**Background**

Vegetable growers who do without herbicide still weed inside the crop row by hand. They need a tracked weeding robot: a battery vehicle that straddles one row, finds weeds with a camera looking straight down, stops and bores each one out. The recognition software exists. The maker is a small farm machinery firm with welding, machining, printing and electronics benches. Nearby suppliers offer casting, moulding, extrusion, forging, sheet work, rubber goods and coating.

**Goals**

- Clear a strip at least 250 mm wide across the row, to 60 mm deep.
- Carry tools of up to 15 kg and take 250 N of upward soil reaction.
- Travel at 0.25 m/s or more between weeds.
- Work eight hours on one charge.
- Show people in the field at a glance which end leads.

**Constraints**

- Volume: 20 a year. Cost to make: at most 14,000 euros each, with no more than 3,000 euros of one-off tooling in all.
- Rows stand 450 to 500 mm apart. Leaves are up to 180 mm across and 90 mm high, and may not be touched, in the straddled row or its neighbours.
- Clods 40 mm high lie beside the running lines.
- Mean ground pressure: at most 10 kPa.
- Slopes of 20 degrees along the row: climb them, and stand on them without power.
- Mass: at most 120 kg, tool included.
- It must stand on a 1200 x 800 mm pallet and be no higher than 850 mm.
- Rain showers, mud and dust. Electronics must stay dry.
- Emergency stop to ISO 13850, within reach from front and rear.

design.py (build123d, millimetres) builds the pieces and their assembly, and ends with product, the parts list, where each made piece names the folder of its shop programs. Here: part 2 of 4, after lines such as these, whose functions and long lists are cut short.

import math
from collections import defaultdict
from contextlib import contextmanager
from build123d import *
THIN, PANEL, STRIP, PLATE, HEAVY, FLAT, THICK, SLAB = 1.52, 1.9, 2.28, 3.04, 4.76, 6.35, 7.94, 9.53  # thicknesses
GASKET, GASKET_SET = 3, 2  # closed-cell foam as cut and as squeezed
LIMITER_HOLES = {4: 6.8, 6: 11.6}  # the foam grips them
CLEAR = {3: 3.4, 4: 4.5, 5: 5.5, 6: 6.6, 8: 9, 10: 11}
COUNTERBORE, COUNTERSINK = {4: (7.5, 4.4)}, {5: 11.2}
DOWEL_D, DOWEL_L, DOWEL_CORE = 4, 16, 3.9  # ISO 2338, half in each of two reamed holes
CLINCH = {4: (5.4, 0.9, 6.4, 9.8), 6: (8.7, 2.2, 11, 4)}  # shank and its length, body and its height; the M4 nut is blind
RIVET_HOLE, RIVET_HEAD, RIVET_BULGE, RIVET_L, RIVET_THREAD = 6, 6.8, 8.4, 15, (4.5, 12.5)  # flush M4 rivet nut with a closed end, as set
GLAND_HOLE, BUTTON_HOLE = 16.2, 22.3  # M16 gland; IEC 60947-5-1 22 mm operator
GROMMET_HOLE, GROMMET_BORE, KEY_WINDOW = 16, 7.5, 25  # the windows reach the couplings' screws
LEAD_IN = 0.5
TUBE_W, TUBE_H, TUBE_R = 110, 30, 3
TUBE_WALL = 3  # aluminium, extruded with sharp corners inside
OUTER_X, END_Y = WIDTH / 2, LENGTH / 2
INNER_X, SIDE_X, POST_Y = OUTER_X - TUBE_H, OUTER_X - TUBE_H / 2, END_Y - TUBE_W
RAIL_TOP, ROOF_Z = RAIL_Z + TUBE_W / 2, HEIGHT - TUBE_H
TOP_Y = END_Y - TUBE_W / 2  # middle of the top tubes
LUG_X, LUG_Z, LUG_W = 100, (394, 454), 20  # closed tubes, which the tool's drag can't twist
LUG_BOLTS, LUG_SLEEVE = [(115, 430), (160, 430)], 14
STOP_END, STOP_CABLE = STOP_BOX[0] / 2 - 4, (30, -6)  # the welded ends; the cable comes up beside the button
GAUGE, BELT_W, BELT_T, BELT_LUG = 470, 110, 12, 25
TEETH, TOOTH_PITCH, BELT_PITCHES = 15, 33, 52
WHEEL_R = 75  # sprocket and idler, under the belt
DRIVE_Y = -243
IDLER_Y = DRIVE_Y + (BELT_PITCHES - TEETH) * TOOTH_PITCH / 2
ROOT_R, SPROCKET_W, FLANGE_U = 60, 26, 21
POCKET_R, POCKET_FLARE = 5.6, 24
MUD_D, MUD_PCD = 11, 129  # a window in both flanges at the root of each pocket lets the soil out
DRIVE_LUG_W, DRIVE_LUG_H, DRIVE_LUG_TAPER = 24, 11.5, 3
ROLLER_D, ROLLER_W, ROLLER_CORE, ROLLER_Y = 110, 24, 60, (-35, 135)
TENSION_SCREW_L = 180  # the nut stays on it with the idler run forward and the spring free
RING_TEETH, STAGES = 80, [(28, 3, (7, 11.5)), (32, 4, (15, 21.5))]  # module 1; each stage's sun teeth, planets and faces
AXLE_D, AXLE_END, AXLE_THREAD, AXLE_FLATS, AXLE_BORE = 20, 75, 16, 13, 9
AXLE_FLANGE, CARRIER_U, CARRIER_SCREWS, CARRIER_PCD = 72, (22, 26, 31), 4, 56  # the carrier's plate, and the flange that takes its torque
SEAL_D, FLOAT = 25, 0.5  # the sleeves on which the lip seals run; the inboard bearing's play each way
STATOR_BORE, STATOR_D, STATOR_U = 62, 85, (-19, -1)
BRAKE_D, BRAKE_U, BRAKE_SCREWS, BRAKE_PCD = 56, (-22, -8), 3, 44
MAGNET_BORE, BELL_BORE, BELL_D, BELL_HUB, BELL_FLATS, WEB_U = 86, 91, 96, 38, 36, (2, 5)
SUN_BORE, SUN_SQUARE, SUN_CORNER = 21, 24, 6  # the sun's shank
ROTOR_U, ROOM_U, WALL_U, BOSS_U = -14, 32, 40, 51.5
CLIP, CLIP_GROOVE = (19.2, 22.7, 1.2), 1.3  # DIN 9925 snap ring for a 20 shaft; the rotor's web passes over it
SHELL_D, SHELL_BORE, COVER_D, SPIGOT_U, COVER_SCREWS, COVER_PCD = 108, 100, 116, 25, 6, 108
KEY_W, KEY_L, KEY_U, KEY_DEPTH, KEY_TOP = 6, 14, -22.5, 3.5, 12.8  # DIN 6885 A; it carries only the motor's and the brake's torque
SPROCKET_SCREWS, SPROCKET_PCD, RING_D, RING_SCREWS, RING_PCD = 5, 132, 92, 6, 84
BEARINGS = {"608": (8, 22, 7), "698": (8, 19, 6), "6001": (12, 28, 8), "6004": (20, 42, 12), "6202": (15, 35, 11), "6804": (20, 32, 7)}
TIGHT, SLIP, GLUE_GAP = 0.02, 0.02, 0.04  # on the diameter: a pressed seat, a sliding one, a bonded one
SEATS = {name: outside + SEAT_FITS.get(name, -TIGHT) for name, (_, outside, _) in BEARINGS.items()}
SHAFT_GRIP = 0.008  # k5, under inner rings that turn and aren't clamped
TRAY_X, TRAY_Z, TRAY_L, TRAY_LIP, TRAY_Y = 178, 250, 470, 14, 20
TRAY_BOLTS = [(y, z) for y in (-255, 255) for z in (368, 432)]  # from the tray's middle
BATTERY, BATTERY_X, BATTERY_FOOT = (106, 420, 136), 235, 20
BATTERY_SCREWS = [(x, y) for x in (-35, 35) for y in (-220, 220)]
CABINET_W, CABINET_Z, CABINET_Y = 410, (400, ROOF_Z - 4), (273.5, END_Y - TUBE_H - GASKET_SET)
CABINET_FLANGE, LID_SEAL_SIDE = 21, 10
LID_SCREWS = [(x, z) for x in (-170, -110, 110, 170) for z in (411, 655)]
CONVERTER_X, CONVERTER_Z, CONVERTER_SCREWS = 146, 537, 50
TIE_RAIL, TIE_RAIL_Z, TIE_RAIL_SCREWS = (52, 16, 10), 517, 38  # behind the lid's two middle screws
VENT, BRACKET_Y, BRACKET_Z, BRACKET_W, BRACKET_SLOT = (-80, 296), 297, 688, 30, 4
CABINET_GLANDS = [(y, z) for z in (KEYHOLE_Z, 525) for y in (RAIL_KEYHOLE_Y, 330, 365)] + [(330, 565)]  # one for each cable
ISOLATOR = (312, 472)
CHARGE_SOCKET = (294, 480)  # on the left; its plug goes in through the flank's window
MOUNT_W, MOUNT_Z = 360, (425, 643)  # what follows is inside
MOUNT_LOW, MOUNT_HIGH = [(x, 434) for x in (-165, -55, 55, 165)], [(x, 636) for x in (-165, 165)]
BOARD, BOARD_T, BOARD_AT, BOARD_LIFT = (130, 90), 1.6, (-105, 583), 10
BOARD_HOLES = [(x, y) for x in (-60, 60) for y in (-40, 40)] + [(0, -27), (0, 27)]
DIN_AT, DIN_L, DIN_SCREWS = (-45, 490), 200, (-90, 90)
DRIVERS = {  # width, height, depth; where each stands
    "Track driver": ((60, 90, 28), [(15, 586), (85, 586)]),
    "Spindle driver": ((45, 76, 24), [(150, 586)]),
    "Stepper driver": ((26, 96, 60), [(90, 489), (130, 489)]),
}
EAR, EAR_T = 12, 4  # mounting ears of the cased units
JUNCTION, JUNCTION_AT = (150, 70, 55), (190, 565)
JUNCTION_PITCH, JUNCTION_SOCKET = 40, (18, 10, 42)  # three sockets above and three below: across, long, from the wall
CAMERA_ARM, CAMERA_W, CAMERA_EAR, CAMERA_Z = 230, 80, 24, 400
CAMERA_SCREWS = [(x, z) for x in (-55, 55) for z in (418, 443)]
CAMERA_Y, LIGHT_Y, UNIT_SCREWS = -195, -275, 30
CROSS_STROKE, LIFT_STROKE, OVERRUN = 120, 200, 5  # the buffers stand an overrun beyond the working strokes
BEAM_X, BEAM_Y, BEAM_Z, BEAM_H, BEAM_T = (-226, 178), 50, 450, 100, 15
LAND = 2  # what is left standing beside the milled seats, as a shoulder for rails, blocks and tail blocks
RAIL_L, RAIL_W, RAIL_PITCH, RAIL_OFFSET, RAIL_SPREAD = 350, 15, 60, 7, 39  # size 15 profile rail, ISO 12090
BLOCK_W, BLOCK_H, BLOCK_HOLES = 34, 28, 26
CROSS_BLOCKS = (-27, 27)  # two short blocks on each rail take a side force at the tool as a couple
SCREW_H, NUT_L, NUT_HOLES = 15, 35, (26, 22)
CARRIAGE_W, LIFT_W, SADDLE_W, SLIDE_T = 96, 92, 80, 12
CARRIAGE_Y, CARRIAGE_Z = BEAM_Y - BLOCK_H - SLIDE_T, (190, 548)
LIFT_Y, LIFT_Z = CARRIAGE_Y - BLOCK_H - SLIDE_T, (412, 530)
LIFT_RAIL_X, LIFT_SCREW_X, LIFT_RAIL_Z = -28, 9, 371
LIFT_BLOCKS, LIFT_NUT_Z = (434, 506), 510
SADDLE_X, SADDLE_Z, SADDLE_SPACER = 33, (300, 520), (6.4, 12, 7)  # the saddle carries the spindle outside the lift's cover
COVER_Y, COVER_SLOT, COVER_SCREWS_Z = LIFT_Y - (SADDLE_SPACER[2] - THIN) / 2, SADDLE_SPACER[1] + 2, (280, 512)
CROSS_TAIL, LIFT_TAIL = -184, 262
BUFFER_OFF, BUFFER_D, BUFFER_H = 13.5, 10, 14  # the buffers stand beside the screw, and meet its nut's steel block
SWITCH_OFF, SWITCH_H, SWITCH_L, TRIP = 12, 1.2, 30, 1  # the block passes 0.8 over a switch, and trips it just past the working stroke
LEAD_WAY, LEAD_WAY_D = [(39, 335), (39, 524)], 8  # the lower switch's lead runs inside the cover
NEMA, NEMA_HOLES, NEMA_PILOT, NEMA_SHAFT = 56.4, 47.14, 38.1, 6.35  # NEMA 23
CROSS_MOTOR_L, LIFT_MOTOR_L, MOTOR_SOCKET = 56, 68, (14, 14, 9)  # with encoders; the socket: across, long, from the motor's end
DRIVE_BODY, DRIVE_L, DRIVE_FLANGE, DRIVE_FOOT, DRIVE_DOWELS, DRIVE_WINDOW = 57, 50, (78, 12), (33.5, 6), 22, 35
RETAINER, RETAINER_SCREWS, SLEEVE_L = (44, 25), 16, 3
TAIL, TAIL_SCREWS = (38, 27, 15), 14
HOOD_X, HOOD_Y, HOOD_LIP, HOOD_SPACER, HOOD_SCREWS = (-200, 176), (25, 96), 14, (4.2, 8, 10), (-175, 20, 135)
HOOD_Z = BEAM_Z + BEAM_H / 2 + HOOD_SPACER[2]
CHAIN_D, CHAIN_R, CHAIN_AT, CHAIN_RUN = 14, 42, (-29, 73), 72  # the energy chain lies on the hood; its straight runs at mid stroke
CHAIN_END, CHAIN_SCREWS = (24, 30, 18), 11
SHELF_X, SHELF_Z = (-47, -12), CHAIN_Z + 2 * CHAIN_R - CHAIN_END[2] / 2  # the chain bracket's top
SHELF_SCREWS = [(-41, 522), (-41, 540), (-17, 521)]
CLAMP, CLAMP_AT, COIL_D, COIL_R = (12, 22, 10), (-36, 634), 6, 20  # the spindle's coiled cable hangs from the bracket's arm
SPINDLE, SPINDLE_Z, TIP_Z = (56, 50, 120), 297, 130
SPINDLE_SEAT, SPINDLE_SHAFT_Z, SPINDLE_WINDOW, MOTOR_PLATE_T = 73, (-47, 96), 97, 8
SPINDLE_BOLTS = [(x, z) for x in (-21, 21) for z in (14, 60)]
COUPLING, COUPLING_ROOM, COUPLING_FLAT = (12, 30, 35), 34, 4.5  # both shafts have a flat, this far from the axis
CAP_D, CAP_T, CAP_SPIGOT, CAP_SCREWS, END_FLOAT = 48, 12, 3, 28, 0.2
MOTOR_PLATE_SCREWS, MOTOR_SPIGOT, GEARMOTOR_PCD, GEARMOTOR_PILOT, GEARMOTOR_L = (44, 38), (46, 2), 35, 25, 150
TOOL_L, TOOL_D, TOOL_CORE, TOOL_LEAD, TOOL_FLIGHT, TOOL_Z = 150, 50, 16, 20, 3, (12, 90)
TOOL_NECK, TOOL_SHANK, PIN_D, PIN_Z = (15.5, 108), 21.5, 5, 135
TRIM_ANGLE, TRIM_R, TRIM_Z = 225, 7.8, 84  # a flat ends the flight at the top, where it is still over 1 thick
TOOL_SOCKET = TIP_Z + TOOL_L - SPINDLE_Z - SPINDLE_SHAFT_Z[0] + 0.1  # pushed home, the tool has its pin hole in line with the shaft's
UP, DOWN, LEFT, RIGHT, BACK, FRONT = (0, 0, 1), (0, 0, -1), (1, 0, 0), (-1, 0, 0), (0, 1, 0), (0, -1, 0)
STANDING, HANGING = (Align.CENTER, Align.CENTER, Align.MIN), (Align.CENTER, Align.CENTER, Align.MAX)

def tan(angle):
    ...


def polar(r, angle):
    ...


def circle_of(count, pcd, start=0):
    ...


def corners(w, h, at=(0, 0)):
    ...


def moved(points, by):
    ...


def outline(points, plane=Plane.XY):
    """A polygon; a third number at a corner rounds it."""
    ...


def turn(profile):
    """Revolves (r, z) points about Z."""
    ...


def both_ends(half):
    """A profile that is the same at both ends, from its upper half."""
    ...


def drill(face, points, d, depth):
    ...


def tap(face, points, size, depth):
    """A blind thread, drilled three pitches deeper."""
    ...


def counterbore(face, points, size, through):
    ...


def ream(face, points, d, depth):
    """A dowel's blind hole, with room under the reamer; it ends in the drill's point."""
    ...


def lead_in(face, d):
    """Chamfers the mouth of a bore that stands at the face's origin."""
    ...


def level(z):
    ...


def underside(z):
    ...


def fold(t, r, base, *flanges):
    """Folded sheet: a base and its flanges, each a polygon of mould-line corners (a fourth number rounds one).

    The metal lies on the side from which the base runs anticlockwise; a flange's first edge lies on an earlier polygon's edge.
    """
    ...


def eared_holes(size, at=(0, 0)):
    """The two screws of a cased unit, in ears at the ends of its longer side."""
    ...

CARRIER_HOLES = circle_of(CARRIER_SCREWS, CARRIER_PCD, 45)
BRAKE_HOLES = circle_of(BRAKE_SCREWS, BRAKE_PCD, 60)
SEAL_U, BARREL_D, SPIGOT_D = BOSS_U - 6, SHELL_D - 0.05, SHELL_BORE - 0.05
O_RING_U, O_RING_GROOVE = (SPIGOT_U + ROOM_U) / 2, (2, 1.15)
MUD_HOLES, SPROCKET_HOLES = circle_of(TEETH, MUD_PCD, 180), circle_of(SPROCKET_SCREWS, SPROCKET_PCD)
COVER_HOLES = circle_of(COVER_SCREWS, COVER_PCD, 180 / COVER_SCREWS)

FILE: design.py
def hub_end(room):
    """The end wall that shell and cover share, from the foot of its outer boss round to the bearing seat's mouth."""
    seat, c, shoulder = SEATS["6004"] / 2, LEAD_IN, room + BEARINGS["6004"][2]
    return [(30, WALL_U), (26, BOSS_U), (seat + c, BOSS_U), (seat, BOSS_U - c), (seat, SEAL_U), (18.5, SEAL_U), (18.5, shoulder),
            (seat, shoulder), (seat, room + c), (seat + c, room)]


def make_hub_shell():
    """Sprocket and guide ring slide off its barrel, and the motor's room stays shut."""
    r, bore, w, room = BARREL_D / 2, SHELL_BORE / 2, SPROCKET_W / 2, ROOM_U - FLOAT
    with BuildPart() as shell:
        turn([(x, -z) for x, z in hub_end(room)] + [(bore, -room), (bore, ROOM_U - 1.5), (bore + 0.6, ROOM_U), (COVER_D / 2, ROOM_U),
              (COVER_D / 2, FLANGE_U), (WHEEL_R - 1, FLANGE_U), (WHEEL_R, FLANGE_U - 1), (WHEEL_R, w), (r, w), (r, 2 - WALL_U), (r - 2, -WALL_U)])
        drill(level(FLANGE_U), MUD_HOLES, MUD_D, FLANGE_U - w)
        drill(level(FLANGE_U), SPROCKET_HOLES, 5, FLANGE_U - w)
        tap(level(ROOM_U), COVER_HOLES, 4, 10)
    return shell.part


def make_hub_cover():
    r, ring, c, (width, depth) = SPIGOT_D / 2, RING_D / 2, LEAD_IN, O_RING_GROOVE
    groove = [(r, O_RING_U - width / 2), (r - depth, O_RING_U - width / 2), (r - depth, O_RING_U + width / 2), (r, O_RING_U + width / 2)]
    with BuildPart() as cover:
        turn(hub_end(ROOM_U) + [(ring, ROOM_U), (ring, SPIGOT_U + c), (ring + c, SPIGOT_U), (r - c, SPIGOT_U), (r, SPIGOT_U + c), *groove,
                                (r, ROOM_U), (COVER_D / 2, ROOM_U), (COVER_D / 2, WALL_U - c), (COVER_D / 2 - c, WALL_U)])
        drill(level(WALL_U), circle_of(RING_SCREWS, RING_PCD) + COVER_HOLES, CLEAR[4], WALL_U - ROOM_U)
    return cover.part


def make_guide_ring():
    """The sprocket's inboard flange."""
    with BuildPart() as ring:
        with BuildSketch():
            Circle(WHEEL_R)
            Circle(SHELL_D / 2 + 0.15, mode=Mode.SUBTRACT)
        extrude(amount=THICK)
        drill(level(THICK), MUD_HOLES, MUD_D, THICK)
        drill(level(THICK), SPROCKET_HOLES, CLEAR[5], THICK)
    return ring.part


def make_sprocket():
    """A tooth lies on +X, so a pocket lies on -X."""
    with BuildPart() as sprocket:
        with BuildSketch():
            Circle(WHEEL_R)
            Circle(SHELL_D / 2, mode=Mode.SUBTRACT)
            with BuildSketch(mode=Mode.PRIVATE) as pocket:
                dx, dy = polar(POCKET_R, 90 + POCKET_FLARE)
                far = (dx + 14, dy + 14 * tan(POCKET_FLARE))
                Circle(POCKET_R)
                Polygon((dx, -dy), (far[0], -far[1]), far, (dx, dy), align=None)
            with PolarLocations(ROOT_R + POCKET_R, TEETH, start_angle=180):
                add(pocket.sketch, mode=Mode.SUBTRACT)
        extrude(amount=SPROCKET_W / 2, both=True)
        drill(level(SPROCKET_W / 2), SPROCKET_HOLES, CLEAR[5], SPROCKET_W)
    return sprocket.part


# ---------------------------------------------------------------- trays, cabinet, camera

def make_battery_tray():
    """Hangs from the mid rail; its lip is turned down, so the battery slides out inward. The origin is under the middle of its wall."""
    w, y, sill, top = INNER_X - TRAY_X - PLATE, TRAY_L / 2, 140, TRAY_BOLTS[1][1] + 13 - TRAY_Z
    ear = TRAY_BOLTS[-1][0] + 11
    half = [(y, 0), (y, 20), (ear, 100), (ear, top, 4), (ear - 26, top, 4), (ear - 70, sill)]
    wall = [(0, -y, 0)] + [(0, *p) for p in half] + [(0, -p[0], *p[1:]) for p in reversed(half[1:])]
    with BuildPart() as tray:
        fold(PLATE, 4, [(0, -y, 0), (0, y, 0), (-w, y, 0), (-w, -y, 0)], wall,
             [(-w, -y, 0), (-w, y, 0), (-w, y, -TRAY_LIP, 3), (-w, -y, -TRAY_LIP, 3)])
        drill(Plane.YZ, moved(TRAY_BOLTS, (0, -TRAY_Z)), CLINCH[6][0], PLATE)
        drill(level(PLATE), moved(BATTERY_SCREWS, (BATTERY_X - INNER_X, 0)), CLINCH[6][0], PLATE)
    return tray.part


def make_battery_pad():
    with BuildPart() as pad:
        with BuildSketch():
            RectangleRounded(BATTERY[0] - 8, BATTERY[1] + 2 * BATTERY_FOOT, 6)
        extrude(amount=GASKET)
        drill(level(GASKET), BATTERY_SCREWS, LIMITER_HOLES[6], GASKET)
    return pad.part


CABINET_AT = (0, CABINET_Y[1], CABINET_Z[0])  # the origin of its pieces: the middle of the lower back edge
ROOF_CABLE = (-STOP_CABLE[0], TOP_Y - STOP_CABLE[1])  # under the rear stop box
CABINET_D, CABINET_H = CABINET_Y[1] - CABINET_Y[0], CABINET_Z[1] - CABINET_Z[0]


def in_cabinet(points):
    return moved(points, (0, -CABINET_Z[0]))


def make_cabinet():
    x, d, h, f = CABINET_W / 2 - PANEL, CABINET_D, CABINET_H, CABINET_FLANGE
    sheets = [[(-x, 0, 0), (x, 0, 0), (x, 0, h), (-x, 0, h)]]
    for z, lip in ((0, f), (h, h - f)):
        sheets += [[(-x, 0, z), (x, 0, z), (x, -d, z), (-x, -d, z)], [(-x, -d, z), (x, -d, z), (x, -d, lip), (-x, -d, lip)]]
    with BuildPart() as cabinet:
        fold(PANEL, 2, *sheets)
        drill(Plane.XZ.offset(d), in_cabinet(LID_SCREWS), CLINCH[4][0], PANEL)
        drill(Plane.XZ.offset(PANEL), in_cabinet(MOUNT_LOW), CLEAR[4], PANEL)
        drill(Plane.XZ.offset(PANEL), in_cabinet(MOUNT_HIGH), CLINCH[4][0], PANEL)
        roof = Plane((0, -CABINET_Y[1], h))
        drill(roof, [VENT], GLAND_HOLE, PANEL)
        drill(roof, [ROOF_CABLE], GROMMET_HOLE, PANEL)
        drill(roof, [(0, BRACKET_Y)], CLINCH[4][0], PANEL)
    return cabinet.part


def cabinet_side(large_hole):
    d, h, f = CABINET_D, CABINET_H, CABINET_FLANGE
    with BuildPart() as side:
        fold(PANEL, 2, [(0, 0, 0, 4), (0, -d, 0), (0, -d, h), (0, 0, h, 4)], [(0, -d, f + 1), (0, -d, h - f - 1), (-f, -d, h - f - 1, 2), (-f, -d, f + 1, 2)])
        face = Plane((0, -CABINET_Y[1], -CABINET_Z[0]), x_dir=BACK, z_dir=LEFT)
        drill(face, CABINET_GLANDS, GLAND_HOLE, PANEL)
        drill(face, [large_hole], BUTTON_HOLE, PANEL)
    return side.part


def make_cabinet_side_left():
    return cabinet_side(CHARGE_SOCKET)


def make_cabinet_side_right():
    return mirror(cabinet_side(ISOLATOR), Plane.YZ)


def lid_blank(t, hole):
    extrude(outline([(i * CABINET_W / 2, z, 3) for i, z in ((-1, 0), (1, 0), (1, CABINET_H), (-1, CABINET_H))]), t)
    drill(level(t), in_cabinet(LID_SCREWS), hole, t)


CONVERTER_HOLES = [(i * CONVERTER_X + j * CONVERTER_SCREWS / 2, CONVERTER_Z) for i in (-1, 1) for j in (-1, 1)]
TIE_RAIL_HOLES = [(s * TIE_RAIL_SCREWS / 2, 0) for s in (-1, 1)]
LID_UNIT_SCREWS = CONVERTER_HOLES + moved(TIE_RAIL_HOLES, (0, TIE_RAIL_Z))


def make_cabinet_lid():
    with BuildPart() as lid:
        lid_blank(PLATE, CLEAR[4])
        drill(level(PLATE), in_cabinet(LID_UNIT_SCREWS), CLEAR[4], PLATE)
    return lid.part


def make_lid_gasket():
    with BuildPart() as gasket:
        lid_blank(GASKET, LIMITER_HOLES[4])
        with BuildSketch(), Locations((0, CABINET_H / 2)):
            RectangleRounded(CABINET_W - 2 * LID_SEAL_SIDE, CABINET_H - 2 * CABINET_FLANGE, 4)
        extrude(amount=GASKET, mode=Mode.SUBTRACT)
    return gasket.part


def make_cabinet_gasket():
    """Seals the screws that pass through the cabinet's back into the rear cross tube."""
    with BuildPart() as gasket:
        with BuildSketch(), Locations((0, MOUNT_LOW[0][1] - CABINET_Z[0])):
            RectangleRounded(MOUNT_W, 20, 5)
        extrude(amount=GASKET)
        drill(level(GASKET), in_cabinet(MOUNT_LOW), LIMITER_HOLES[4], GASKET)
    return gasket.part


DRIVER_SCREWS = [p for size, places in DRIVERS.values() for at in places for p in eared_holes(size, at)]
DIN_HOLES = [(DIN_AT[0] + x, DIN_AT[1]) for x in DIN_SCREWS]


def make_mounting_plate():
    """Carries the electrics and spreads the drivers' heat into the cabinet's back."""
    top = level(HEAVY)
    with BuildPart() as plate:
        with BuildSketch(), Locations((0, sum(MOUNT_Z) / 2 - CABINET_Z[0])):
            RectangleRounded(MOUNT_W, MOUNT_Z[1] - MOUNT_Z[0], 5)
        extrude(amount=HEAVY)
        drill(top, in_cabinet(MOUNT_LOW + MOUNT_HIGH), CLEAR[4], HEAVY)
        drill(top, in_cabinet(DRIVER_SCREWS + DIN_HOLES), 4, HEAVY)
        drill(top, in_cabinet(moved(BOARD_HOLES, BOARD_AT)), 3, HEAVY)
    return plate.part


def make_cabinet_bracket():
    """Ties the cabinet's roof to the top tube, by a slot that takes up the welds' scatter; the origin is in their corner."""
    x = BRACKET_W / 2
    with BuildPart() as bracket:
        fold(STRIP, 2.5, [(-x, 0, 0), (-x, -28, 0, 3), (x, -28, 0, 3), (x, 0, 0)], [(-x, 0, 0), (x, 0, 0), (x, 0, 31, 3), (-x, 0, 31, 3)])
        drill(level(STRIP), [(0, BRACKET_Y - POST_Y)], CLEAR[4], STRIP)
        with BuildSketch(Plane.XZ), Locations((0, BRACKET_Z - CABINET_Z[1])):
            SlotCenterToCenter(BRACKET_SLOT, CLEAR[4], rotation=90)
        extrude(amount=STRIP, mode=Mode.SUBTRACT)
    return bracket.part


def make_control_board():
    with BuildPart() as board:
        with BuildSketch():
            Rectangle(*BOARD)
        extrude(amount=BOARD_T)
        drill(level(BOARD_T), BOARD_HOLES, 3.2, BOARD_T)
    return board.part


CAMERA_AT = (0, TUBE_H - END_Y, CAMERA_Z)
UNIT_HOLES = [(x, y) for y in (CAMERA_Y, LIGHT_Y) for x in (-UNIT_SCREWS / 2, UNIT_SCREWS / 2)]


def make_camera_bracket():
    """A channel whose sides end in ears on the cross tube."""
    x, arm, up, notch, t = CAMERA_W / 2, CAMERA_ARM, RAIL_TOP - CAMERA_Z - 3, 10, PLATE
    sheets = [[(-x, notch, 0), (x, notch, 0), (x, arm, 0), (-x, arm, 0)]]
    for side, ear in ((-x, -x - CAMERA_EAR), (x, x + CAMERA_EAR)):
        sheets.append([(side, notch, 0), (side, arm, 0), (side, arm, 20, 4), (side, 30, up), (side, t, up), (side, t, notch), (side, notch, notch)])
        sheets.append([(side, t, notch), (side, t, up), (ear, t, up, 4), (ear, t, notch, 4)])
    with BuildPart() as bracket:
        fold(t, 4, *sheets)
        drill(Plane.XZ, moved(CAMERA_SCREWS, (0, -CAMERA_Z)), CLEAR[4], t)
        drill(level(t), moved(UNIT_HOLES, (0, -CAMERA_AT[1])), CLEAR[4], t)
    return bracket.part


# ---------------------------------------------------------------- slides and spindle

RAIL_HOLES = [(k - 2.5) * RAIL_PITCH + RAIL_OFFSET for k in range(6)]
TO_BUFFER, TO_SWITCH = OVERRUN + (NUT_L + BUFFER_D) / 2, TRIP + NUT_L / 2  # from the nut's middle at the end of its working stroke
CROSS_RANGE, LIFT_RANGE = (-CROSS_STROKE - OVERRUN, CROSS_STROKE + OVERRUN), (-LIFT_STROKE - OVERRUN, OVERRUN)
CROSS_BUFFERS = [(s * (CROSS_STROKE + TO_BUFFER), -BUFFER_OFF) for s in (-1, 1)]
CROSS_SWITCHES = [(s * (CROSS_STROKE + TO_SWITCH), SWITCH_OFF) for s in (-1, 1)]
LIFT_ENDS = (LIFT_NUT_Z - LIFT_STROKE, LIFT_NUT_Z)
LIFT_BUFFERS = [(LIFT_SCREW_X + BUFFER_OFF, z + s * TO_BUFFER) for z, s in zip(LIFT_ENDS, (-1, 1))]
LIFT_SWITCHES = [(LIFT_SCREW_X - SWITCH_OFF, z + s * TO_SWITCH) for z, s in zip(LIFT_ENDS, (-1, 1))]
SHORT_BLOCK_HOLES = [(0, -BLOCK_HOLES / 2), (0, BLOCK_HOLES / 2)]
CROSS_BLOCK_SCREWS = [p for s in (-1, 1) for x in CROSS_BLOCKS for p in moved(SHORT_BLOCK_HOLES, (x, BEAM_Z + s * RAIL_SPREAD))]
CROSS_BLOCK_SCREWS += corners(*NUT_HOLES[::-1], (0, BEAM_Z))
LIFT_BLOCK_SCREWS = [p for z in LIFT_BLOCKS for p in corners(BLOCK_HOLES, BLOCK_HOLES, (LIFT_RAIL_X, z))] + corners(*NUT_HOLES, (LIFT_SCREW_X, LIFT_NUT_Z))
SADDLE_BOLTS = [(s * SADDLE_X, z) for s in (-1, 1) for z in LIFT_BLOCKS]
BEAM_BOLTS = [(s * x, z - BEAM_Z) for s in (-1, 1) for x, z in LUG_BOLTS]
BEAM_PINS = [(s * LUG_BOLTS[0][0], LUG_Z[1] + DOWEL_D / 2 - BEAM_Z) for s in (-1, 1)]  # the stage hangs on the lugs by these while it is bolted

TAIL_SIDE, RAIL_SIDE, BLOCK_SIDE = TAIL[0] / 2 + SLIP, RAIL_SPREAD - RAIL_W / 2, RAIL_SPREAD - BLOCK_W / 2
BEAM_LANDS = [(-RAIL_SIDE, -TAIL_SIDE), (TAIL_SIDE, RAIL_SIDE)]
BLOCK_LANDS = [(-BLOCK_SIDE, 3 - BLOCK_SIDE), (BLOCK_SIDE - 3, BLOCK_SIDE)]
LIFT_LANDS = [(LIFT_RAIL_X + RAIL_W / 2, LIFT_SCREW_X - TAIL_SIDE), (LIFT_SCREW_X + TAIL_SIDE, LIFT_SCREW_X + TAIL_SIDE + 5)]
END_SCREWS, END_DOWELS = ([(s * x, DRIVE_FOOT[1]) for s in (-1, 1)] for x in (DRIVE_FOOT[0], DRIVE_DOWELS))  # for a drive housing
BEAM_END = Plane((BEAM_X[1], 0, 0), x_dir=FRONT, z_dir=LEFT)
BEAM_TOP = Plane((0, BEAM_H / 2, -BEAM_T / 2), x_dir=LEFT, z_dir=BACK)
CARRIAGE_END = Plane((LIFT_SCREW_X, CARRIAGE_Z[1] - BEAM_Z, 0), x_dir=LEFT, z_dir=BACK)
CARRIAGE_EDGES = [Plane((s * CARRIAGE_W / 2, -BEAM_Z, -SLIDE_T / 2), x_dir=BACK, z_dir=(s, 0, 0)) for s in (-1, 1)]


def make_cross_beam():
    """Its rail seats are Z = 0."""
    face, t, length, middle = level(LAND), BEAM_T + LAND, BEAM_X[1] - BEAM_X[0], sum(BEAM_X) / 2
    with BuildPart() as beam:
        with Locations((middle, 0, 0)):
            Box(length, BEAM_H, BEAM_T, align=HANGING)
        for a, b in BEAM_LANDS:
            with Locations((middle, (a + b) / 2, 0)):
                Box(length, b - a, LAND, align=STANDING)
        drill(face, [(x, s * RAIL_SPREAD) for x in RAIL_HOLES for s in (-1, 1)], 4, t)
        drill(face, [(CROSS_TAIL, s * TAIL_SCREWS) for s in (-1, 1)], 4, t)
        drill(face, CROSS_BUFFERS, 5, t)
        drill(face, CROSS_SWITCHES + BEAM_BOLTS, 8, t)
        tap(BEAM_END, END_SCREWS, 5, 11)
        ream(BEAM_END, END_DOWELS, DOWEL_D - TIGHT, DOWEL_L / 2)
        ream(underside(-BEAM_T), [(x, -y) for x, y in BEAM_PINS], DOWEL_D - TIGHT, DOWEL_L / 2)
        tap(BEAM_TOP, [(x, 0) for x in HOOD_SCREWS], 4, 10)
    return beam.part


def make_carriage_plate():
    """Its rail seat is Z = 0, and Y is measured from the cross screw."""
    face, t = Plane((0, -BEAM_Z, LAND)), SLIDE_T + 2 * LAND
    length, middle = CARRIAGE_Z[1] - CARRIAGE_Z[0], sum(CARRIAGE_Z) / 2 - BEAM_Z
    with BuildPart() as plate:
        with Locations((0, middle, 0)):
            Box(CARRIAGE_W, length, SLIDE_T, align=HANGING)
        for a, b in LIFT_LANDS:
            with Locations(((a + b) / 2, middle, 0)):
                Box(b - a, length, LAND, align=STANDING)
        for a, b in BLOCK_LANDS:
            with Locations((0, (a + b) / 2, -SLIDE_T)):
                Box(CARRIAGE_W, b - a, LAND, align=HANGING)
        drill(face, CROSS_BLOCK_SCREWS, CLEAR[4], t)
        drill(face, CROSS_BLOCK_SCREWS, COUNTERBORE[4][0], COUNTERBORE[4][1] + LAND)
        drill(face, [(LIFT_RAIL_X, LIFT_RAIL_Z + z) for z in RAIL_HOLES], 4, t)
        drill(face, [(LIFT_SCREW_X + s * TAIL_SCREWS, LIFT_TAIL) for s in (-1, 1)] + SHELF_SCREWS, 4, t)
        drill(face, LIFT_BUFFERS, 5, t)
        drill(face, LIFT_SWITCHES, 8, t)
        drill(face, LEAD_WAY, LEAD_WAY_D, t)
        tap(CARRIAGE_END, END_SCREWS, 5, 11)
        ream(CARRIAGE_END, END_DOWELS, DOWEL_D - TIGHT, DOWEL_L / 2)
        for edge in CARRIAGE_EDGES:
            tap(edge, [(z, 0) for z in COVER_SCREWS_Z], 4, 8)
    return plate.part


def slide_plate(width, ends):
    """Its front is Z = 0, and Y is measured from the spindle housing's foot."""
    with Locations((0, sum(ends) / 2 - SPINDLE_Z, 0)):
        Box(width, ends[1] - ends[0], SLIDE_T, align=HANGING)


SLIDE_FACE = Plane((0, -SPINDLE_Z, 0))


def make_lift_plate():
    with BuildPart() as plate:
        slide_plate(LIFT_W, LIFT_Z)
        counterbore(SLIDE_FACE, LIFT_BLOCK_SCREWS, 4, SLIDE_T)
        drill(SLIDE_FACE, SADDLE_BOLTS, 6, SLIDE_T)
    return plate.part


def make_saddle():
    with BuildPart() as saddle:
        slide_plate(SADDLE_W, SADDLE_Z)
        drill(SLIDE_FACE, SADDLE_BOLTS, CLEAR[6], SLIDE_T)
        drill(Plane.XY, SPINDLE_BOLTS, 6, SLIDE_T)
    return saddle.part


def make_lift_cover():
    """Shuts in the lift's rail, screw and switches; the slots for the saddle's spacers end above the auger. Its front's inner face is Y = 0."""
    x, deep, (low, high), gap = CARRIAGE_W / 2, CARRIAGE_Y + SLIDE_T - COVER_Y, CARRIAGE_Z, 2
    slot, eave = (LIFT_BLOCKS[0] + LIFT_RANGE[0], LIFT_BLOCKS[1] + LIFT_RANGE[1]), LIFT_SCREW_X - DRIVE_FLANGE[0] / 2 - 0.5
    sheets = [[(-x, 0, low), (x, 0, low), (x, 0, high), (-x, 0, high)]]
    sheets += [[(s * x, 0, low + gap), (s * x, 0, high - gap), (s * x, deep, high - gap, 2), (s * x, deep, low + gap, 2)] for s in (-1, 1)]
    sheets += [[(gap - x, 0, z), (end, 0, z), (end, deep, z, 2), (gap - x, deep, z, 2)] for z, end in ((low, x - gap), (high, eave))]
    with BuildPart() as cover:
        fold(THIN, 1.6, *sheets)
        with BuildSketch(Plane.XZ), Locations(*[(s * SADDLE_X, sum(slot) / 2) for s in (-1, 1)]):
            SlotCenterToCenter(slot[1] - slot[0], COVER_SLOT, rotation=90)
        extrude(amount=THIN, mode=Mode.SUBTRACT)
        drill(Plane.YZ.offset(x + THIN), [(deep - SLIDE_T / 2, z) for z in COVER_SCREWS_Z], CLEAR[4], 2 * (x + THIN))
    return cover.part


HOOD_HOLES = [(x, BEAM_Y + BEAM_T / 2) for x in HOOD_SCREWS]
CHAIN_HOLES = [(0, -CHAIN_SCREWS), (0, CHAIN_SCREWS)]


def make_beam_hood():
    """A roof over the cross rails and the ball screw, and the energy chain's trough."""
    (a, b), (front, back) = HOOD_X, HOOD_Y
    with BuildPart() as hood:
        fold(PANEL, 2, [(a, front, 0, 3), (b, front, 0, 3), (b, back, 0), (a, back, 0)],
             [(a, back, 0), (b, back, 0), (b, back, HOOD_LIP, 3), (a, back, HOOD_LIP, 3)])
        drill(level(PANEL), HOOD_HOLES + moved(CHAIN_HOLES, CHAIN_AT), CLEAR[4], PANEL)
    return hood.part


BRACKET_FACE = CARRIAGE_Y + SLIDE_T + GASKET_SET  # the chain bracket stands on spacer rings, clear of the drive housing


def make_chain_bracket():
    """On the carriage's back: a shelf for the energy chain's moving end, and an arm for the spindle's coiled cable."""
    (a, b), y, top, (tip, high) = SHELF_X, BRACKET_FACE + STRIP, SHELF_Z, CLAMP_AT
    foot, root, back = HOOD_Z + 5, (top - 36, top - 8), CHAIN_AT[1] + CHAIN_END[1] / 2 + 2
    with BuildPart() as bracket:
        fold(STRIP, 2.5, [(a, y, foot), (b, y, foot, 3), (b, y, top - STRIP), (a, y, top - STRIP)],
             [(a + 5, y, top - STRIP), (b, y, top - STRIP), (b, back, top - STRIP, 3), (a + 5, back, top - STRIP, 3)],
             [(a, y, root[0]), (a, y, root[1]), (a, y - 14, root[1]), (a, tip + 10, high + 16, 5), (a, tip - 10, high + 16, 5), (a, tip - 10, high - 8, 5),
              (a, y - 20, root[0])])
        drill(Plane.XZ.offset(STRIP - y), SHELF_SCREWS, CLEAR[4], STRIP)
        drill(level(top), moved(CHAIN_HOLES, CHAIN_AT), CLEAR[4], STRIP)
        drill(Plane.YZ.offset(a + STRIP), [CLAMP_AT], CLEAR[4], STRIP)
    return bracket.part


FIXED_SEAT = 2 * BEARINGS["608"][2]
DRIVE_FOOT_HOLES, DRIVE_DOWEL_HOLES = ([(x, -SCREW_H - y) for x, y in points] for points in (END_SCREWS, END_DOWELS))
RETAINER_HOLES = [(-RETAINER_SCREWS, 0), (RETAINER_SCREWS, 0)]


def make_drive_housing():
    """Holds a feed screw's fixed bearings and its motor in line; it is dowelled to the end of the rail's plate."""
    with BuildPart() as housing:
        Box(DRIVE_FLANGE[0], DRIVE_BODY, DRIVE_FLANGE[1], align=STANDING)
        Box(DRIVE_BODY, DRIVE_BODY, DRIVE_L, align=STANDING)
        drill(underside(0), [(0, 0)], SEATS["608"], FIXED_SEAT)
        lead_in(underside(0), SEATS["608"])
        drill(level(DRIVE_L), [(0, 0)], 18, DRIVE_L)
        drill(level(DRIVE_L), [(0, 0)], NEMA_PILOT, DRIVE_L - FIXED_SEAT - 3)
        lead_in(level(DRIVE_L), NEMA_PILOT)
        tap(level(DRIVE_L), corners(NEMA_HOLES, NEMA_HOLES), 5, 13)
        tap(underside(0), RETAINER_HOLES, 4, 9)
        drill(level(DRIVE_FLANGE[1]), DRIVE_FOOT_HOLES, CLEAR[5], DRIVE_FLANGE[1])
        ream(underside(0), [(x, -y) for x, y in DRIVE_DOWEL_HOLES], DOWEL_D + SLIP, DOWEL_L / 2 + 1)
        drill(Plane((0, DRIVE_BODY / 2, DRIVE_WINDOW), z_dir=BACK), [(0, 0)], KEY_WINDOW, DRIVE_BODY / 2)
    return housing.part


def make_bearing_retainer():
    with BuildPart() as retainer:
        with BuildSketch():
            RectangleRounded(*RETAINER, 5)
            Circle(9, mode=Mode.SUBTRACT)
        extrude(amount=STRIP)
        drill(level(STRIP), RETAINER_HOLES, CLEAR[4], STRIP)
    return retainer.part


def make_bearing_sleeve():
    with BuildPart() as sleeve:
        turn([(4.1, 0), (6, 0), (6, SLEEVE_L), (4.1, SLEEVE_L)])
    return sleeve.part


TAIL_DEPTH = BEARINGS["698"][2] + 3  # the bearing lies 2 under the face, and may float 1 either way


def make_tail_block():
    """Holds a feed screw's floating bearing; Z is the screw's axis, and it stands on Y = -SCREW_H."""
    w, h, t = TAIL
    with BuildPart() as block:
        with Locations((0, h / 2 - SCREW_H, 0)):
            Box(w, h, t)
        drill(level(t / 2), [(0, 0)], SEATS["698"], TAIL_DEPTH)
        lead_in(level(t / 2), SEATS["698"])
        drill(level(t / 2), [(0, 0)], 15, t)
        counterbore(Plane((0, h - SCREW_H, 0), x_dir=LEFT, z_dir=BACK), [(-TAIL_SCREWS, 0), (TAIL_SCREWS, 0)], 4, h)
    return block.part


def make_spindle_housing():
    w, d, h = SPINDLE
    seat, front = SEATS["6001"], Plane.XZ.offset(d / 2)
    with BuildPart() as housing:
        Box(w, d, h, align=STANDING)
        drill(underside(0), [(0, 0)], seat, SPINDLE_SEAT)
        lead_in(underside(0), seat)
        drill(level(h), [(0, 0)], 23, h)
        drill(level(h), [(0, 0)], COUPLING_ROOM, h - SPINDLE_SEAT - 3)
        drill(level(h), [(0, 0)], MOTOR_SPIGOT[0], MOTOR_SPIGOT[1] + 0.5)
        lead_in(level(h), MOTOR_SPIGOT[0])
        tap(underside(0), corners(CAP_SCREWS, CAP_SCREWS), 4, 10)
        tap(level(h), corners(*MOTOR_PLATE_SCREWS), 4, 10)
        drill(front, SPINDLE_BOLTS, CLEAR[6], d)
        drill(front, [(0, SPINDLE_WINDOW)], KEY_WINDOW, d / 2)
    return housing.part


def make_spindle_cap():
    spigot, top, r, c = (SEATS["6001"] - 2 * SLIP) / 2, CAP_SPIGOT - END_FLOAT, CAP_D / 2, LEAD_IN
    with BuildPart() as cap:
        turn([(12 + c, -CAP_T), (r - c, -CAP_T), (r, c - CAP_T), (r, 0), (spigot, 0), (spigot, top - c), (spigot - c, top),
              (10.5, top), (10.5, 7 - CAP_T), (12, 7 - CAP_T), (12, c - CAP_T)])
        drill(level(0), corners(CAP_SCREWS, CAP_SCREWS), CLEAR[4], CAP_T)
    return cap.part


def make_motor_plate():
    """Its spigot centres the gearmotor on the spindle."""
    d, high = MOTOR_SPIGOT
    with BuildPart() as plate:
        Box(*SPINDLE[:2], MOTOR_PLATE_T, align=STANDING)
        Cylinder(d / 2 - SLIP, high, align=HANGING)
        drill(level(MOTOR_PLATE_T), [(0, 0)], GEARMOTOR_PILOT, MOTOR_PLATE_T + high)
        drill(level(MOTOR_PLATE_T), corners(*MOTOR_PLATE_SCREWS), CLEAR[4], MOTOR_PLATE_T)
        counterbore(underside(-high), circle_of(4, GEARMOTOR_PCD), 4, MOTOR_PLATE_T + high)
    return plate.part


SPINDLE_COLLAR = CAP_SPIGOT + BEARINGS["6001"][2], SPINDLE_SEAT - BEARINGS["6001"][2]  # between the bearings


def make_spindle_spacer():
    """Stands between the two outer rings."""
    length = SPINDLE_COLLAR[1] - SPINDLE_COLLAR[0]
    with BuildPart() as spacer:
        turn([(12, 0), (13.9, 0), (13.9, length), (12, length)])
    return spacer.part


def shaft_flat(start, end):
    with Locations((COUPLING_FLAT + 1, 0, start)):
        Box(2, COUPLING[0], end - start, align=STANDING, mode=Mode.SUBTRACT)

SPINDLE_FLAT = SPINDLE_WINDOW - COUPLING[2] / 2 - 0.5


def make_spindle_shaft():
    r, (z0, z1), (low, high), c = (BEARINGS["6001"][0] + SHAFT_GRIP) / 2, SPINDLE_COLLAR, SPINDLE_SHAFT_Z, LEAD_IN
    end = r - SLIP  # the bearings slide over both ends
    with BuildPart() as shaft:
        turn([(0, low), (end - c, low), (end, low + c), (end, -CAP_T - 3), (r, -CAP_T - 2), (r, z0), (8, z0), (8, z1), (r, z1),
              (r, SPINDLE_SEAT + 1), (end, SPINDLE_SEAT + 2), (end, high - c), (end - c, high), (0, high)])
        shaft_flat(SPINDLE_FLAT, high)
        drill(Plane.YZ.offset(r), [(0, TIP_Z + PIN_Z - SPINDLE_Z)], PIN_D, 2 * r)
    return shaft.part


TOOL_POINT = [(0, 0), (1, 0), (TOOL_NECK[0] / 2, TOOL_Z[0]), (TOOL_D / 2, TOOL_Z[0] + 17), (TOOL_D / 2, TOOL_Z[1])]
TOOL_SHAFT = [(TOOL_NECK[0] / 2, TOOL_Z[1]), (TOOL_NECK[0] / 2, TOOL_NECK[1]), (TOOL_SHANK / 2, TOOL_NECK[1]), (TOOL_SHANK / 2, TOOL_L - 1),
              (TOOL_SHANK / 2 - 1, TOOL_L), (6 + LEAD_IN, TOOL_L), (6, TOOL_L - LEAD_IN), (6, TOOL_L - TOOL_SOCKET), (0, TOOL_L - TOOL_SOCKET)]


def make_weeding_screw():
    """A right-hand auger with a slim, pointed core; the origin is its tip."""
    r, core, high = TOOL_D / 2, TOOL_CORE / 2, TOOL_Z[1]
    gap = TOOL_LEAD - TOOL_FLIGHT
    groove = sweep(outline([(core, 0), (r + 1, 0), (r + 1, gap), (core, gap)], Plane.XZ), Helix(TOOL_LEAD, TOOL_LEAD, core), is_frenet=True)
    with BuildPart() as screw:
        turn([*TOOL_POINT, (0, high)])
        for k in range(-1, math.ceil(high / TOOL_LEAD)):
            add(Pos(0, 0, k * TOOL_LEAD) * groove, mode=Mode.SUBTRACT)
        with PolarLocations(TRIM_R + r / 2, 1, TRIM_ANGLE), Locations((0, 0, TRIM_Z)):
            Box(r, TOOL_D, TOOL_LEAD / 2, align=STANDING, mode=Mode.SUBTRACT)
        turn([(0, high), *TOOL_SHAFT])
        drill(Plane.YZ.offset(TOOL_SHANK / 2), [(0, PIN_Z)], PIN_D, TOOL_SHANK)
    return screw.part


# ---------------------------------------------------------------- bought pieces

CAP_HEAD = {4: (7, 4, 3), 5: (8.5, 5, 4), 6: (10, 6, 5), 8: (13, 8, 6), 10: (16, 10, 8)}  # across, high, key
BUTTON_HEAD = {3: (5.7, 1.65, 2), 4: (7.6, 2.2, 2.5), 5: (9.5, 2.75, 3), 6: (10.5, 3.3, 4)}


def hexagon(flats, z0, z1, mode=Mode.ADD):
    extrude(outline(circle_of(6, flats / math.cos(math.radians(30))), level(z0)), z1 - z0, mode=mode)


def shank(d, length):
    return [(d / 2, 0), (d / 2, 0.4 - length), (d / 2 - 0.4, -length), (0, -length)]


def make_cap_screw(d, length):
    across, high, key = CAP_HEAD[d]
    with BuildPart() as screw:
        turn([(0, high), (across * 0.45, high), (across / 2, high * 0.9), (across / 2, 0), *shank(d, length)])
        hexagon(key, high * 0.45, high, Mode.SUBTRACT)
    return screw.part


def make_button_screw(d, length):
    across, high, key = BUTTON_HEAD[d]
    with BuildPart() as screw:
        turn([(0, high), (key * 0.62, high), (across * 0.42, high * 0.56), (across / 2, high * 0.15), (across / 2, 0), *shank(d, length)])
        hexagon(key, high * 0.4, high, Mode.SUBTRACT)
    return screw.part


def make_carrier_screw():
    r = COUNTERSINK[5] / 2
    with BuildPart() as screw:
        turn([(0, 0), (r, 0), (2.5, 2.5 - r), *shank(5, 12)[1:]])
        hexagon(3, -2.2, 0, Mode.SUBTRACT)
    return screw.part


def make_wheel_screw():
    with BuildPart() as screw:
        turn([(0, 2.75), (1.9, 2.75), (3.6, 1.9), (4.35, 1), (5.9, 0.8), (5.9, 0), *shank(5, 12)])
        hexagon(3, 1, 2.75, Mode.SUBTRACT)
    return screw.part


def make_tension_screw():
    with BuildPart() as screw:
        turn([(0, 0), *shank(8, TENSION_SCREW_L)])
        hexagon(13, 0, 5.3)
    return screw.part


def make_nut(d, flats, high):
    with BuildPart() as nut:
        hexagon(flats, 0, high)
        drill(level(high), [(0, 0)], d, high)
    return nut.part


def make_clinch_nut(d, blind=False):
    """The undercut into which pressing drives the sheet's metal is left off."""
    neck, sunk, body, high = CLINCH[d]
    end = [(0, high), (0, high - 1), (d / 2, high - 1)] if blind else [(d / 2, high)]
    with BuildPart() as nut:
        turn([(d / 2, -sunk), (neck / 2, -sunk), (neck / 2, 0), (body / 2, 0), (body / 2, high), *end])
    return nut.part


def make_rivet_nut():
    """Its head lies flush in Z = 0, and setting has raised a bulge behind the wall; it is drawn as set in a tube."""
    r, head, bulge, (first, last) = RIVET_HOLE / 2, RIVET_HEAD / 2, RIVET_BULGE / 2, RIVET_THREAD
    with BuildPart() as nut:
        turn([(0, -RIVET_L), (r, -RIVET_L), (r, -first - 0.5), (bulge, 0.5 - first), (bulge, -TUBE_WALL), (r, -TUBE_WALL), (r, r - head), (head, 0),
              (2.3, 0), (2.3, -first), (2, -first), (2, -last - 1), (0, -last - 1)])
    return nut.part


def make_ring(bore, outside, high):
    with BuildPart() as ring:
        turn([(bore / 2, 0), (outside / 2, 0), (outside / 2, high), (bore / 2, high)])
    return ring.part


def make_inner_ring(name):
    d, outside, w = BEARINGS[name]
    return make_ring(d, d + 0.32 * (outside - d), w)


def make_outer_ring(name):
    d, outside, w = BEARINGS[name]
    return make_ring(d + 0.32 * (outside - d) + 0.6, outside, w)


def make_lip_seal(shaft, outside, w):
    r, big = shaft / 2, outside / 2
    with BuildPart() as seal:
        turn([(r + 1, 0), (big, 0), (big, w), (big - 1.5, w), (big - 1.5, 1.5), (r + 2.5, 1.5), (r + 2.5, w - 1), (r - 0.15, w - 1), (r - 0.15, w - 2)])
    return seal.part


def make_o_ring():
    with BuildPart() as ring:  # stretched a little onto its groove's floor
        Torus(SPIGOT_D / 2 - O_RING_GROOVE[1] + 0.75, 0.75)
    return ring.part


def make_key():
    with BuildPart() as key:
        with BuildSketch():
            SlotOverall(KEY_L, KEY_W)
        extrude(amount=KEY_W)
    return key.part


def make_circlip():
    bore, outside, t = CLIP
    with BuildPart() as clip:
        add(make_ring(bore, outside, t))
        with Locations((outside / 2, 0, 0)):
            Box(outside - bore + 2, 3, t, align=STANDING, mode=Mode.SUBTRACT)
    return clip.part


def make_stator():
    s0, s1 = STATOR_U
    with BuildPart() as stator:
        turn([(STATOR_BORE / 2, s0), (34, s0), (34, s0 - 2.5, 1), (40, s0 - 2.5, 1), (40, s0), (STATOR_D / 2, s0),
              (STATOR_D / 2, s1), (40, s1), (40, s1 + 2, 1), (34, s1 + 2, 1), (34, s1), (STATOR_BORE / 2, s1)])
        with PolarLocations(STATOR_D / 2, 24), Locations((0, 0, s0)):
            Box(4, 2, s1 - s0, align=STANDING, mode=Mode.SUBTRACT)
    return stator.part


def make_brake():
    """Magnet, springs, armature and end plate, with the room for the disc."""
    r, (back, front), face = BRAKE_D / 2, BRAKE_U, ROTOR_U - 0.5
    with BuildPart() as brake:
        turn([(15, back), (r, back), (r, front), (20, front), (20, front - 2), (25, front - 2), (25, face), (15, face)])
        drill(underside(back), BRAKE_HOLES, 4, 7)
    return brake.part


def make_brake_disc():
    with BuildPart() as disc:
        with BuildSketch(mode=Mode.PRIVATE) as bore:
            Circle(BELL_HUB / 2 + SLIP)
            Rectangle(BELL_FLATS + 2 * SLIP, 2 * BELL_HUB, mode=Mode.INTERSECT)
        with BuildSketch(level(ROTOR_U - 0.4)):
            Circle(24.5)
            add(bore.sketch, mode=Mode.SUBTRACT)
        extrude(amount=4.3)
    return disc.part


def make_reducer_sun():
    """The gears are drawn at their pitch circles."""
    teeth, _, (_, end) = STAGES[0]
    with BuildPart() as sun:
        with BuildSketch(level(WEB_U[0])):
            RectangleRounded(SUN_SQUARE, SUN_SQUARE, SUN_CORNER)
        extrude(amount=WEB_U[1] - WEB_U[0])
        turn([(0, WEB_U[1]), (teeth / 2, WEB_U[1]), (teeth / 2, end), (0, end)])
        drill(level(end), [(0, 0)], SUN_BORE, end - WEB_U[0])
    return sun.part


def make_reducer_carrier():
    """The planets and the first carrier with the second sun turn inside the reducer; they are drawn as one with the fixed carrier."""
    (inner, outer, _), r = CARRIER_U, AXLE_FLANGE / 2
    (_, _, first), (sun, _, second) = STAGES
    with BuildPart() as carrier:
        turn([(AXLE_D / 2, inner), (r, inner), (r, outer), (AXLE_D / 2, outer)])
        turn([(SUN_BORE / 2, first[1] + 0.5), (r, first[1] + 0.5), (r, second[0] - 0.5), (sun / 2 - 0.2, second[0] - 0.5), (sun / 2 - 0.2, second[1]),
              (SUN_BORE / 2, second[1])])
        for teeth, count, (start, end) in STAGES:
            with Locations(*[(*p, start) for p in circle_of(count, (RING_TEETH + teeth) / 2)]):
                Cylinder((RING_TEETH - teeth) / 4 - 0.2, end - start, align=STANDING)
                Cylinder(4, end - start + 0.5, align=STANDING)
        with Locations(*[(*p, second[0] - 0.5) for p in CARRIER_HOLES]):  # posts between the planets
            Cylinder(6, inner - second[0] + 0.5, align=STANDING)
        tap(level(outer), CARRIER_HOLES, 5, 8.5)
    return carrier.part


def make_reducer_ring():
    r, teeth, lip, wall = RING_D / 2 - 0.01, RING_TEETH / 2, AXLE_FLANGE / 2 + 2, STAGES[0][0] / 2 + 0.5
    start = WEB_U[1] + 0.5
    with BuildPart() as ring:
        turn([(wall, start), (r, start), (r, ROOM_U), (lip, ROOM_U), (lip, CARRIER_U[0]), (teeth, CARRIER_U[0]), (teeth, start + 1), (wall, start + 1)])
        drill(level(ROOM_U), circle_of(RING_SCREWS, RING_PCD), 4, 9)
    return ring.part


def belt_station(k):
    """Where pitch k lies on the belt's inner face, from under the sprocket round the front: Z out of the loop, X across."""
    span, arc, s = IDLER_Y - DRIVE_Y, TEETH * TOOTH_PITCH / 2, k * TOOTH_PITCH
    if s <= arc:
        y, angle = 0, 180 * s / arc
    elif s <= arc + span:
        y, angle = s - arc, 180
    elif s <= 2 * arc + span:
        y, angle = span, 180 * (s - span) / arc
    else:
        y, angle = 2 * (arc + span) - s, 0
    out = Vector(0, *polar(1, -90 - angle))
    return Plane(Vector(0, y, 0) + out * WHEEL_R, x_dir=LEFT, z_dir=out).location


def make_track():
    """A corded rubber belt with staggered lugs outside and tapered drive lugs inside; the origin is the sprocket's centre."""
    span, tip, w, high = IDLER_Y - DRIVE_Y, BELT_T + BELT_LUG, DRIVE_LUG_W / 2, DRIVE_LUG_H
    with BuildPart() as lug:
        extrude(outline([(-14, BELT_T - 2), (14, BELT_T - 2), (7, tip), (-7, tip)], Plane.YZ), BELT_W / 2, both=True)
        extrude(outline([(2, 0), (-6, tip - 30), (2, tip), (BELT_W / 2 - 4, tip), (BELT_W / 2, BELT_T), (BELT_W / 2, 0)], Plane.XZ), 20, both=True,
                mode=Mode.INTERSECT)
    with BuildPart() as tooth:
        extrude(outline([(-7, 1), (-7, 0), (-3, -high), (3, -high), (7, 0), (7, 1)], Plane.YZ), w, both=True)
        extrude(outline([(-w, 1), (-w, -high / 2), (DRIVE_LUG_TAPER - w, -high), (w - DRIVE_LUG_TAPER, -high), (w, -high / 2), (w, 1)], Plane.XZ), 7,
                both=True, mode=Mode.INTERSECT)
    with BuildPart() as belt:
        with BuildSketch(Plane.YZ), Locations((span / 2, 0)):
            SlotCenterToCenter(span, 2 * (WHEEL_R + BELT_T))
            SlotCenterToCenter(span, 2 * WHEEL_R, mode=Mode.SUBTRACT)
        extrude(amount=BELT_W / 2, both=True)
        add([belt_station(k) * Rot(0, 0, 180 * k) * lug.part for k in range(BELT_PITCHES)])
        add([belt_station(k) * tooth.part for k in range(BELT_PITCHES)])
    return belt.part


def make_wheel_core():
    seat, w, r = SEATS["608"] / 2, ROLLER_W / 2, ROLLER_CORE / 2
    with BuildPart() as core:
        turn(both_ends([(r, w), (r - 3, w), (r - 6, w - 4), (17, w - 4), (14, w), (seat, w), (seat, w - 7), (9.5, w - 7)]))
    return core.part


def make_wheel_tyre():
    r, w = ROLLER_D / 2, ROLLER_W / 2
    with BuildPart() as tyre:
        turn([(ROLLER_CORE / 2, -w), (r, -w, w - 1), (r, w, w - 1), (ROLLER_CORE / 2, w)])
    return tyre.part


def rail_section(play=0.0):
    r = RAIL_W / 2 + play
    half = [(r, 0), (r, 5 + play), (r - 2, 7 + play), (r - 2, 9 - play), (r, 11 - play), (r, RAIL_W + play)]
    return outline(half + [(-y, z) for y, z in reversed(half)], Plane.YZ)


def make_guide_rail():
    with BuildPart() as rail:
        extrude(rail_section(), RAIL_L / 2, both=True)
        drill(level(RAIL_W), [(x, 0) for x in RAIL_HOLES], CLEAR[4], RAIL_W)
        drill(level(RAIL_W), [(x, 0) for x in RAIL_HOLES], 7.5, 5.3)
    return rail.part


def make_guide_block(lengths, holes):
    overall, body = lengths
    with BuildPart() as block:
        with Locations((0, 0, BLOCK_H)):
            Box(body, BLOCK_W, BLOCK_H - 4.3, align=HANGING)
        with Locations((0, 0, BLOCK_H - 0.5)):  # end caps with wipers
            Box(overall, BLOCK_W - 1, BLOCK_H - 4.8, align=HANGING)
        extrude(rail_section(0.02), overall, both=True, mode=Mode.SUBTRACT)
        drill(level(BLOCK_H), holes, 4, 6)
    return block.part


LOCK_S = FIXED_SEAT + SLEEVE_L  # along a feed screw, from its housing's foot
LOCK_END = LOCK_S + 7
CROSS_TAIL_S, LIFT_TAIL_S = CROSS_TAIL - BEAM_X[1], LIFT_TAIL - CARRIAGE_Z[1]
TAIL_SEAT = TAIL[2] / 2 - 2


def make_feed_screw(d, tail):
    """With its ends machined for the bearings, an M8 x 1 lock nut and the coupling."""
    r, end, seat, grip = d / 2, NEMA_SHAFT / 2, tail + TAIL_SEAT, 4 + SHAFT_GRIP / 2
    with BuildPart() as screw:
        turn([(0, seat - 7), (grip, seat - 7), (grip, seat), (5.5, seat), (5.5, seat + 3), (r, seat + 3), (r, -4), (5.5, -4), (5.5, 0), (4, 0),
              (4, LOCK_END), (end, LOCK_END), (end, DRIVE_WINDOW - 0.5), (0, DRIVE_WINDOW - 0.5)])
    return screw.part


def make_feed_nut(d):
    top = BLOCK_H - SCREW_H
    with BuildPart() as nut:
        Box(BLOCK_W, 2 * top, NUT_L)
        drill(level(NUT_L / 2), [(0, 0)], d + 0.06, NUT_L)
        drill(Plane((0, top, 0), x_dir=LEFT, z_dir=BACK), corners(*NUT_HOLES), 4, 7)
    return nut.part


def make_coupling(bore, outside, length):
    r, half = outside / 2, length / 2
    with BuildPart() as coupling:
        turn(both_ends([(r - 2, 2), (r, 2), (r, half - 0.5), (r - 0.5, half), (bore / 2, half)]))
    return coupling.part


def make_spindle_coupling():
    with BuildPart() as coupling:
        add(make_coupling(*COUPLING))
        with Locations((COUPLING_FLAT + 1, 0, 0)):
            Box(2, COUPLING[0], COUPLING[2])
    return coupling.part


def make_stepper(length):
    """Its flange is Z = 0, its shaft points along -Z, and its socket along +X."""
    across, long, back = MOTOR_SOCKET
    with BuildPart() as motor:
        with BuildSketch():
            RectangleRounded(NEMA, NEMA, 4)
        extrude(amount=length)
        with Locations(*[(*p, 5) for p in corners(NEMA, NEMA)]):
            Box(20, 20, length, align=STANDING, mode=Mode.SUBTRACT)
        Cylinder(NEMA_PILOT / 2 - 0.02, 1.6, align=HANGING)
        with Locations(Plane((NEMA / 2, 0, length - back), z_dir=LEFT)):
            Cylinder(across / 2, long, align=STANDING)
        drill(level(5), corners(NEMA_HOLES, NEMA_HOLES), 5.2, 5)
        drill(underside(-1.6), [(0, 0)], NEMA_SHAFT + 0.06, 45)
    return motor.part


def make_pin(d, low, high):
    with BuildPart() as pin:
        turn([(0, low), (d / 2 - 0.4, low), (d / 2, low + 0.4), (d / 2, high - 0.4), (d / 2 - 0.4, high), (0, high)])
    return pin.part


def make_gearmotor():
    bore, pilot, socket, end = COUPLING[0] / 2 + 0.03, GEARMOTOR_PILOT / 2 - 0.02, MOTOR_SOCKET[0] / 2, GEARMOTOR_L - 8
    with BuildPart() as motor:
        turn([(bore, -2), (pilot, -2), (pilot, 0), (21, 0), (21, 48), (24, 48), (24, end, 2), (socket, end), (socket, GEARMOTOR_L), (0, GEARMOTOR_L),
              (0, 30.2), (bore, 30.2)])
        tap(underside(0), circle_of(4, GEARMOTOR_PCD), 4, 8)
    return motor.part


def make_gearmotor_shaft():
    with BuildPart() as shaft:
        add(make_pin(COUPLING[0], -30, 30))
        shaft_flat(-30, -12)
    return shaft.part


def make_chain_end():
    with BuildPart() as end:
        Box(*CHAIN_END, align=STANDING)
        drill(Plane.YZ.offset(CHAIN_END[0] / 2), [(0, CHAIN_END[2] / 2)], CHAIN_D, CHAIN_END[0])
        drill(underside(0), CHAIN_HOLES, 4, 8)
    return end.part


CLAMP_EYE = 8  # the cable's middle from the clamp's screw


def make_cable_clamp():
    with BuildPart() as clamp:
        with Locations((0, CLAMP_EYE / 2, 0)):
            Box(*CLAMP, align=STANDING)
        drill(Plane.YZ.offset(CLAMP[0] / 2), [(CLAMP_EYE, CLAMP[2] / 2)], COIL_D, CLAMP[0])
        drill(underside(0), [(0, 0)], 4, 8)
    return clamp.part


def make_window_plug():
    r = KEY_WINDOW / 2
    with BuildPart() as plug:
        turn([(0, 1.5), (r + 1.5, 1.5), (r + 1.5, 0), (r + 0.04, 0), (r + 0.04, -5), (r - 0.5, -6), (r - 1.2, -6), (r - 1.2, 0), (0, 0)])
    return plug.part


def make_cased_unit(size, holes=None):
    """A driver, computer or junction box: a base with ears, a case with cooling grooves, and a row of terminals."""
    w, h, depth = size
    case = (w, h - 2 * EAR) if h > w else (w - 2 * EAR, h)
    with BuildPart() as unit:
        Box(w, h, EAR_T, align=STANDING)
        Box(*case, depth, align=STANDING)
        if h > w:
            with Locations((0, 8, depth)), GridLocations(8, 1, int(w // 8) - 1, 1):
                Box(3, case[1] - 24, 3, align=HANGING, mode=Mode.SUBTRACT)
            with Locations((0, 7 - case[1] / 2, depth)):
                Box(w - 6, 10, 8, align=STANDING)
        drill(level(EAR_T), holes or eared_holes(size), CLEAR[4], EAR_T)
    return unit.part


def make_junction_box():
    across, long, out = JUNCTION_SOCKET
    with BuildPart() as box:
        add(make_cased_unit(JUNCTION))
        with Locations(Plane((0, 0, out), x_dir=LEFT, z_dir=BACK)), GridLocations(JUNCTION_PITCH, 1, 3, 1):
            Cylinder(across / 2, JUNCTION[1] + 2 * long)
    return box.part


def make_converter():
    with BuildPart() as unit:
        Box(CONVERTER_SCREWS + 14, 56, 20, align=STANDING)
        drill(underside(0), [(s * CONVERTER_SCREWS / 2, 0) for s in (-1, 1)], 4, 8)
    return unit.part


def make_tie_rail():
    """The converters' leads are tied to it, so that lifting the lid off doesn't pull at their terminals."""
    with BuildPart() as rail:
        Box(*TIE_RAIL, align=STANDING)
        with Locations((0, 0, TIE_RAIL[2] / 2)), GridLocations(16, 1, 2, 1):
            Box(6, TIE_RAIL[1], 3, mode=Mode.SUBTRACT)
        drill(underside(0), TIE_RAIL_HOLES, 4, 8)
    return rail.part


def make_din_rail():
    half = [(13.5, 0), (13.5, 6.5), (17.5, 6.5), (17.5, 7.5), (12.5, 7.5), (12.5, 1)]  # EN 60715 35 x 7.5
    with BuildPart() as rail:
        extrude(outline(half + [(-y, z) for y, z in reversed(half)], Plane.YZ), DIN_L / 2, both=True)
        drill(level(1), [(x, 0) for x in DIN_SCREWS], CLEAR[4], 1)
    return rail.part


DIN_UNITS = {  # x, width, depth
    "Charge fuse": (-137.5, 12, 46), "Fuse block": (-94, 72, 62), "Safety relay": (-44, 22.5, 80), "Contactor": (-8, 45, 72), "Terminal block": (33, 30, 46),
}


def make_din_unit(name):
    _, w, depth = DIN_UNITS[name]
    half = [(22, depth), (22, depth - 14), (38, depth - 14), (38, 4.5), (15.5, 4.5), (15.5, 6.5), (17.5, 6.5), (17.5, 7.5)]
    with BuildPart() as unit:
        extrude(outline(half + [(-y, z) for y, z in reversed(half)], Plane.YZ), w / 2, both=True)
    return unit.part


def make_standoff():
    with BuildPart() as standoff:
        turn([(0, 0), *shank(3, 4)])
        hexagon(5.5, 0, BOARD_LIFT)
        drill(level(BOARD_LIFT), [(0, 0)], 3, 7)
    return standoff.part
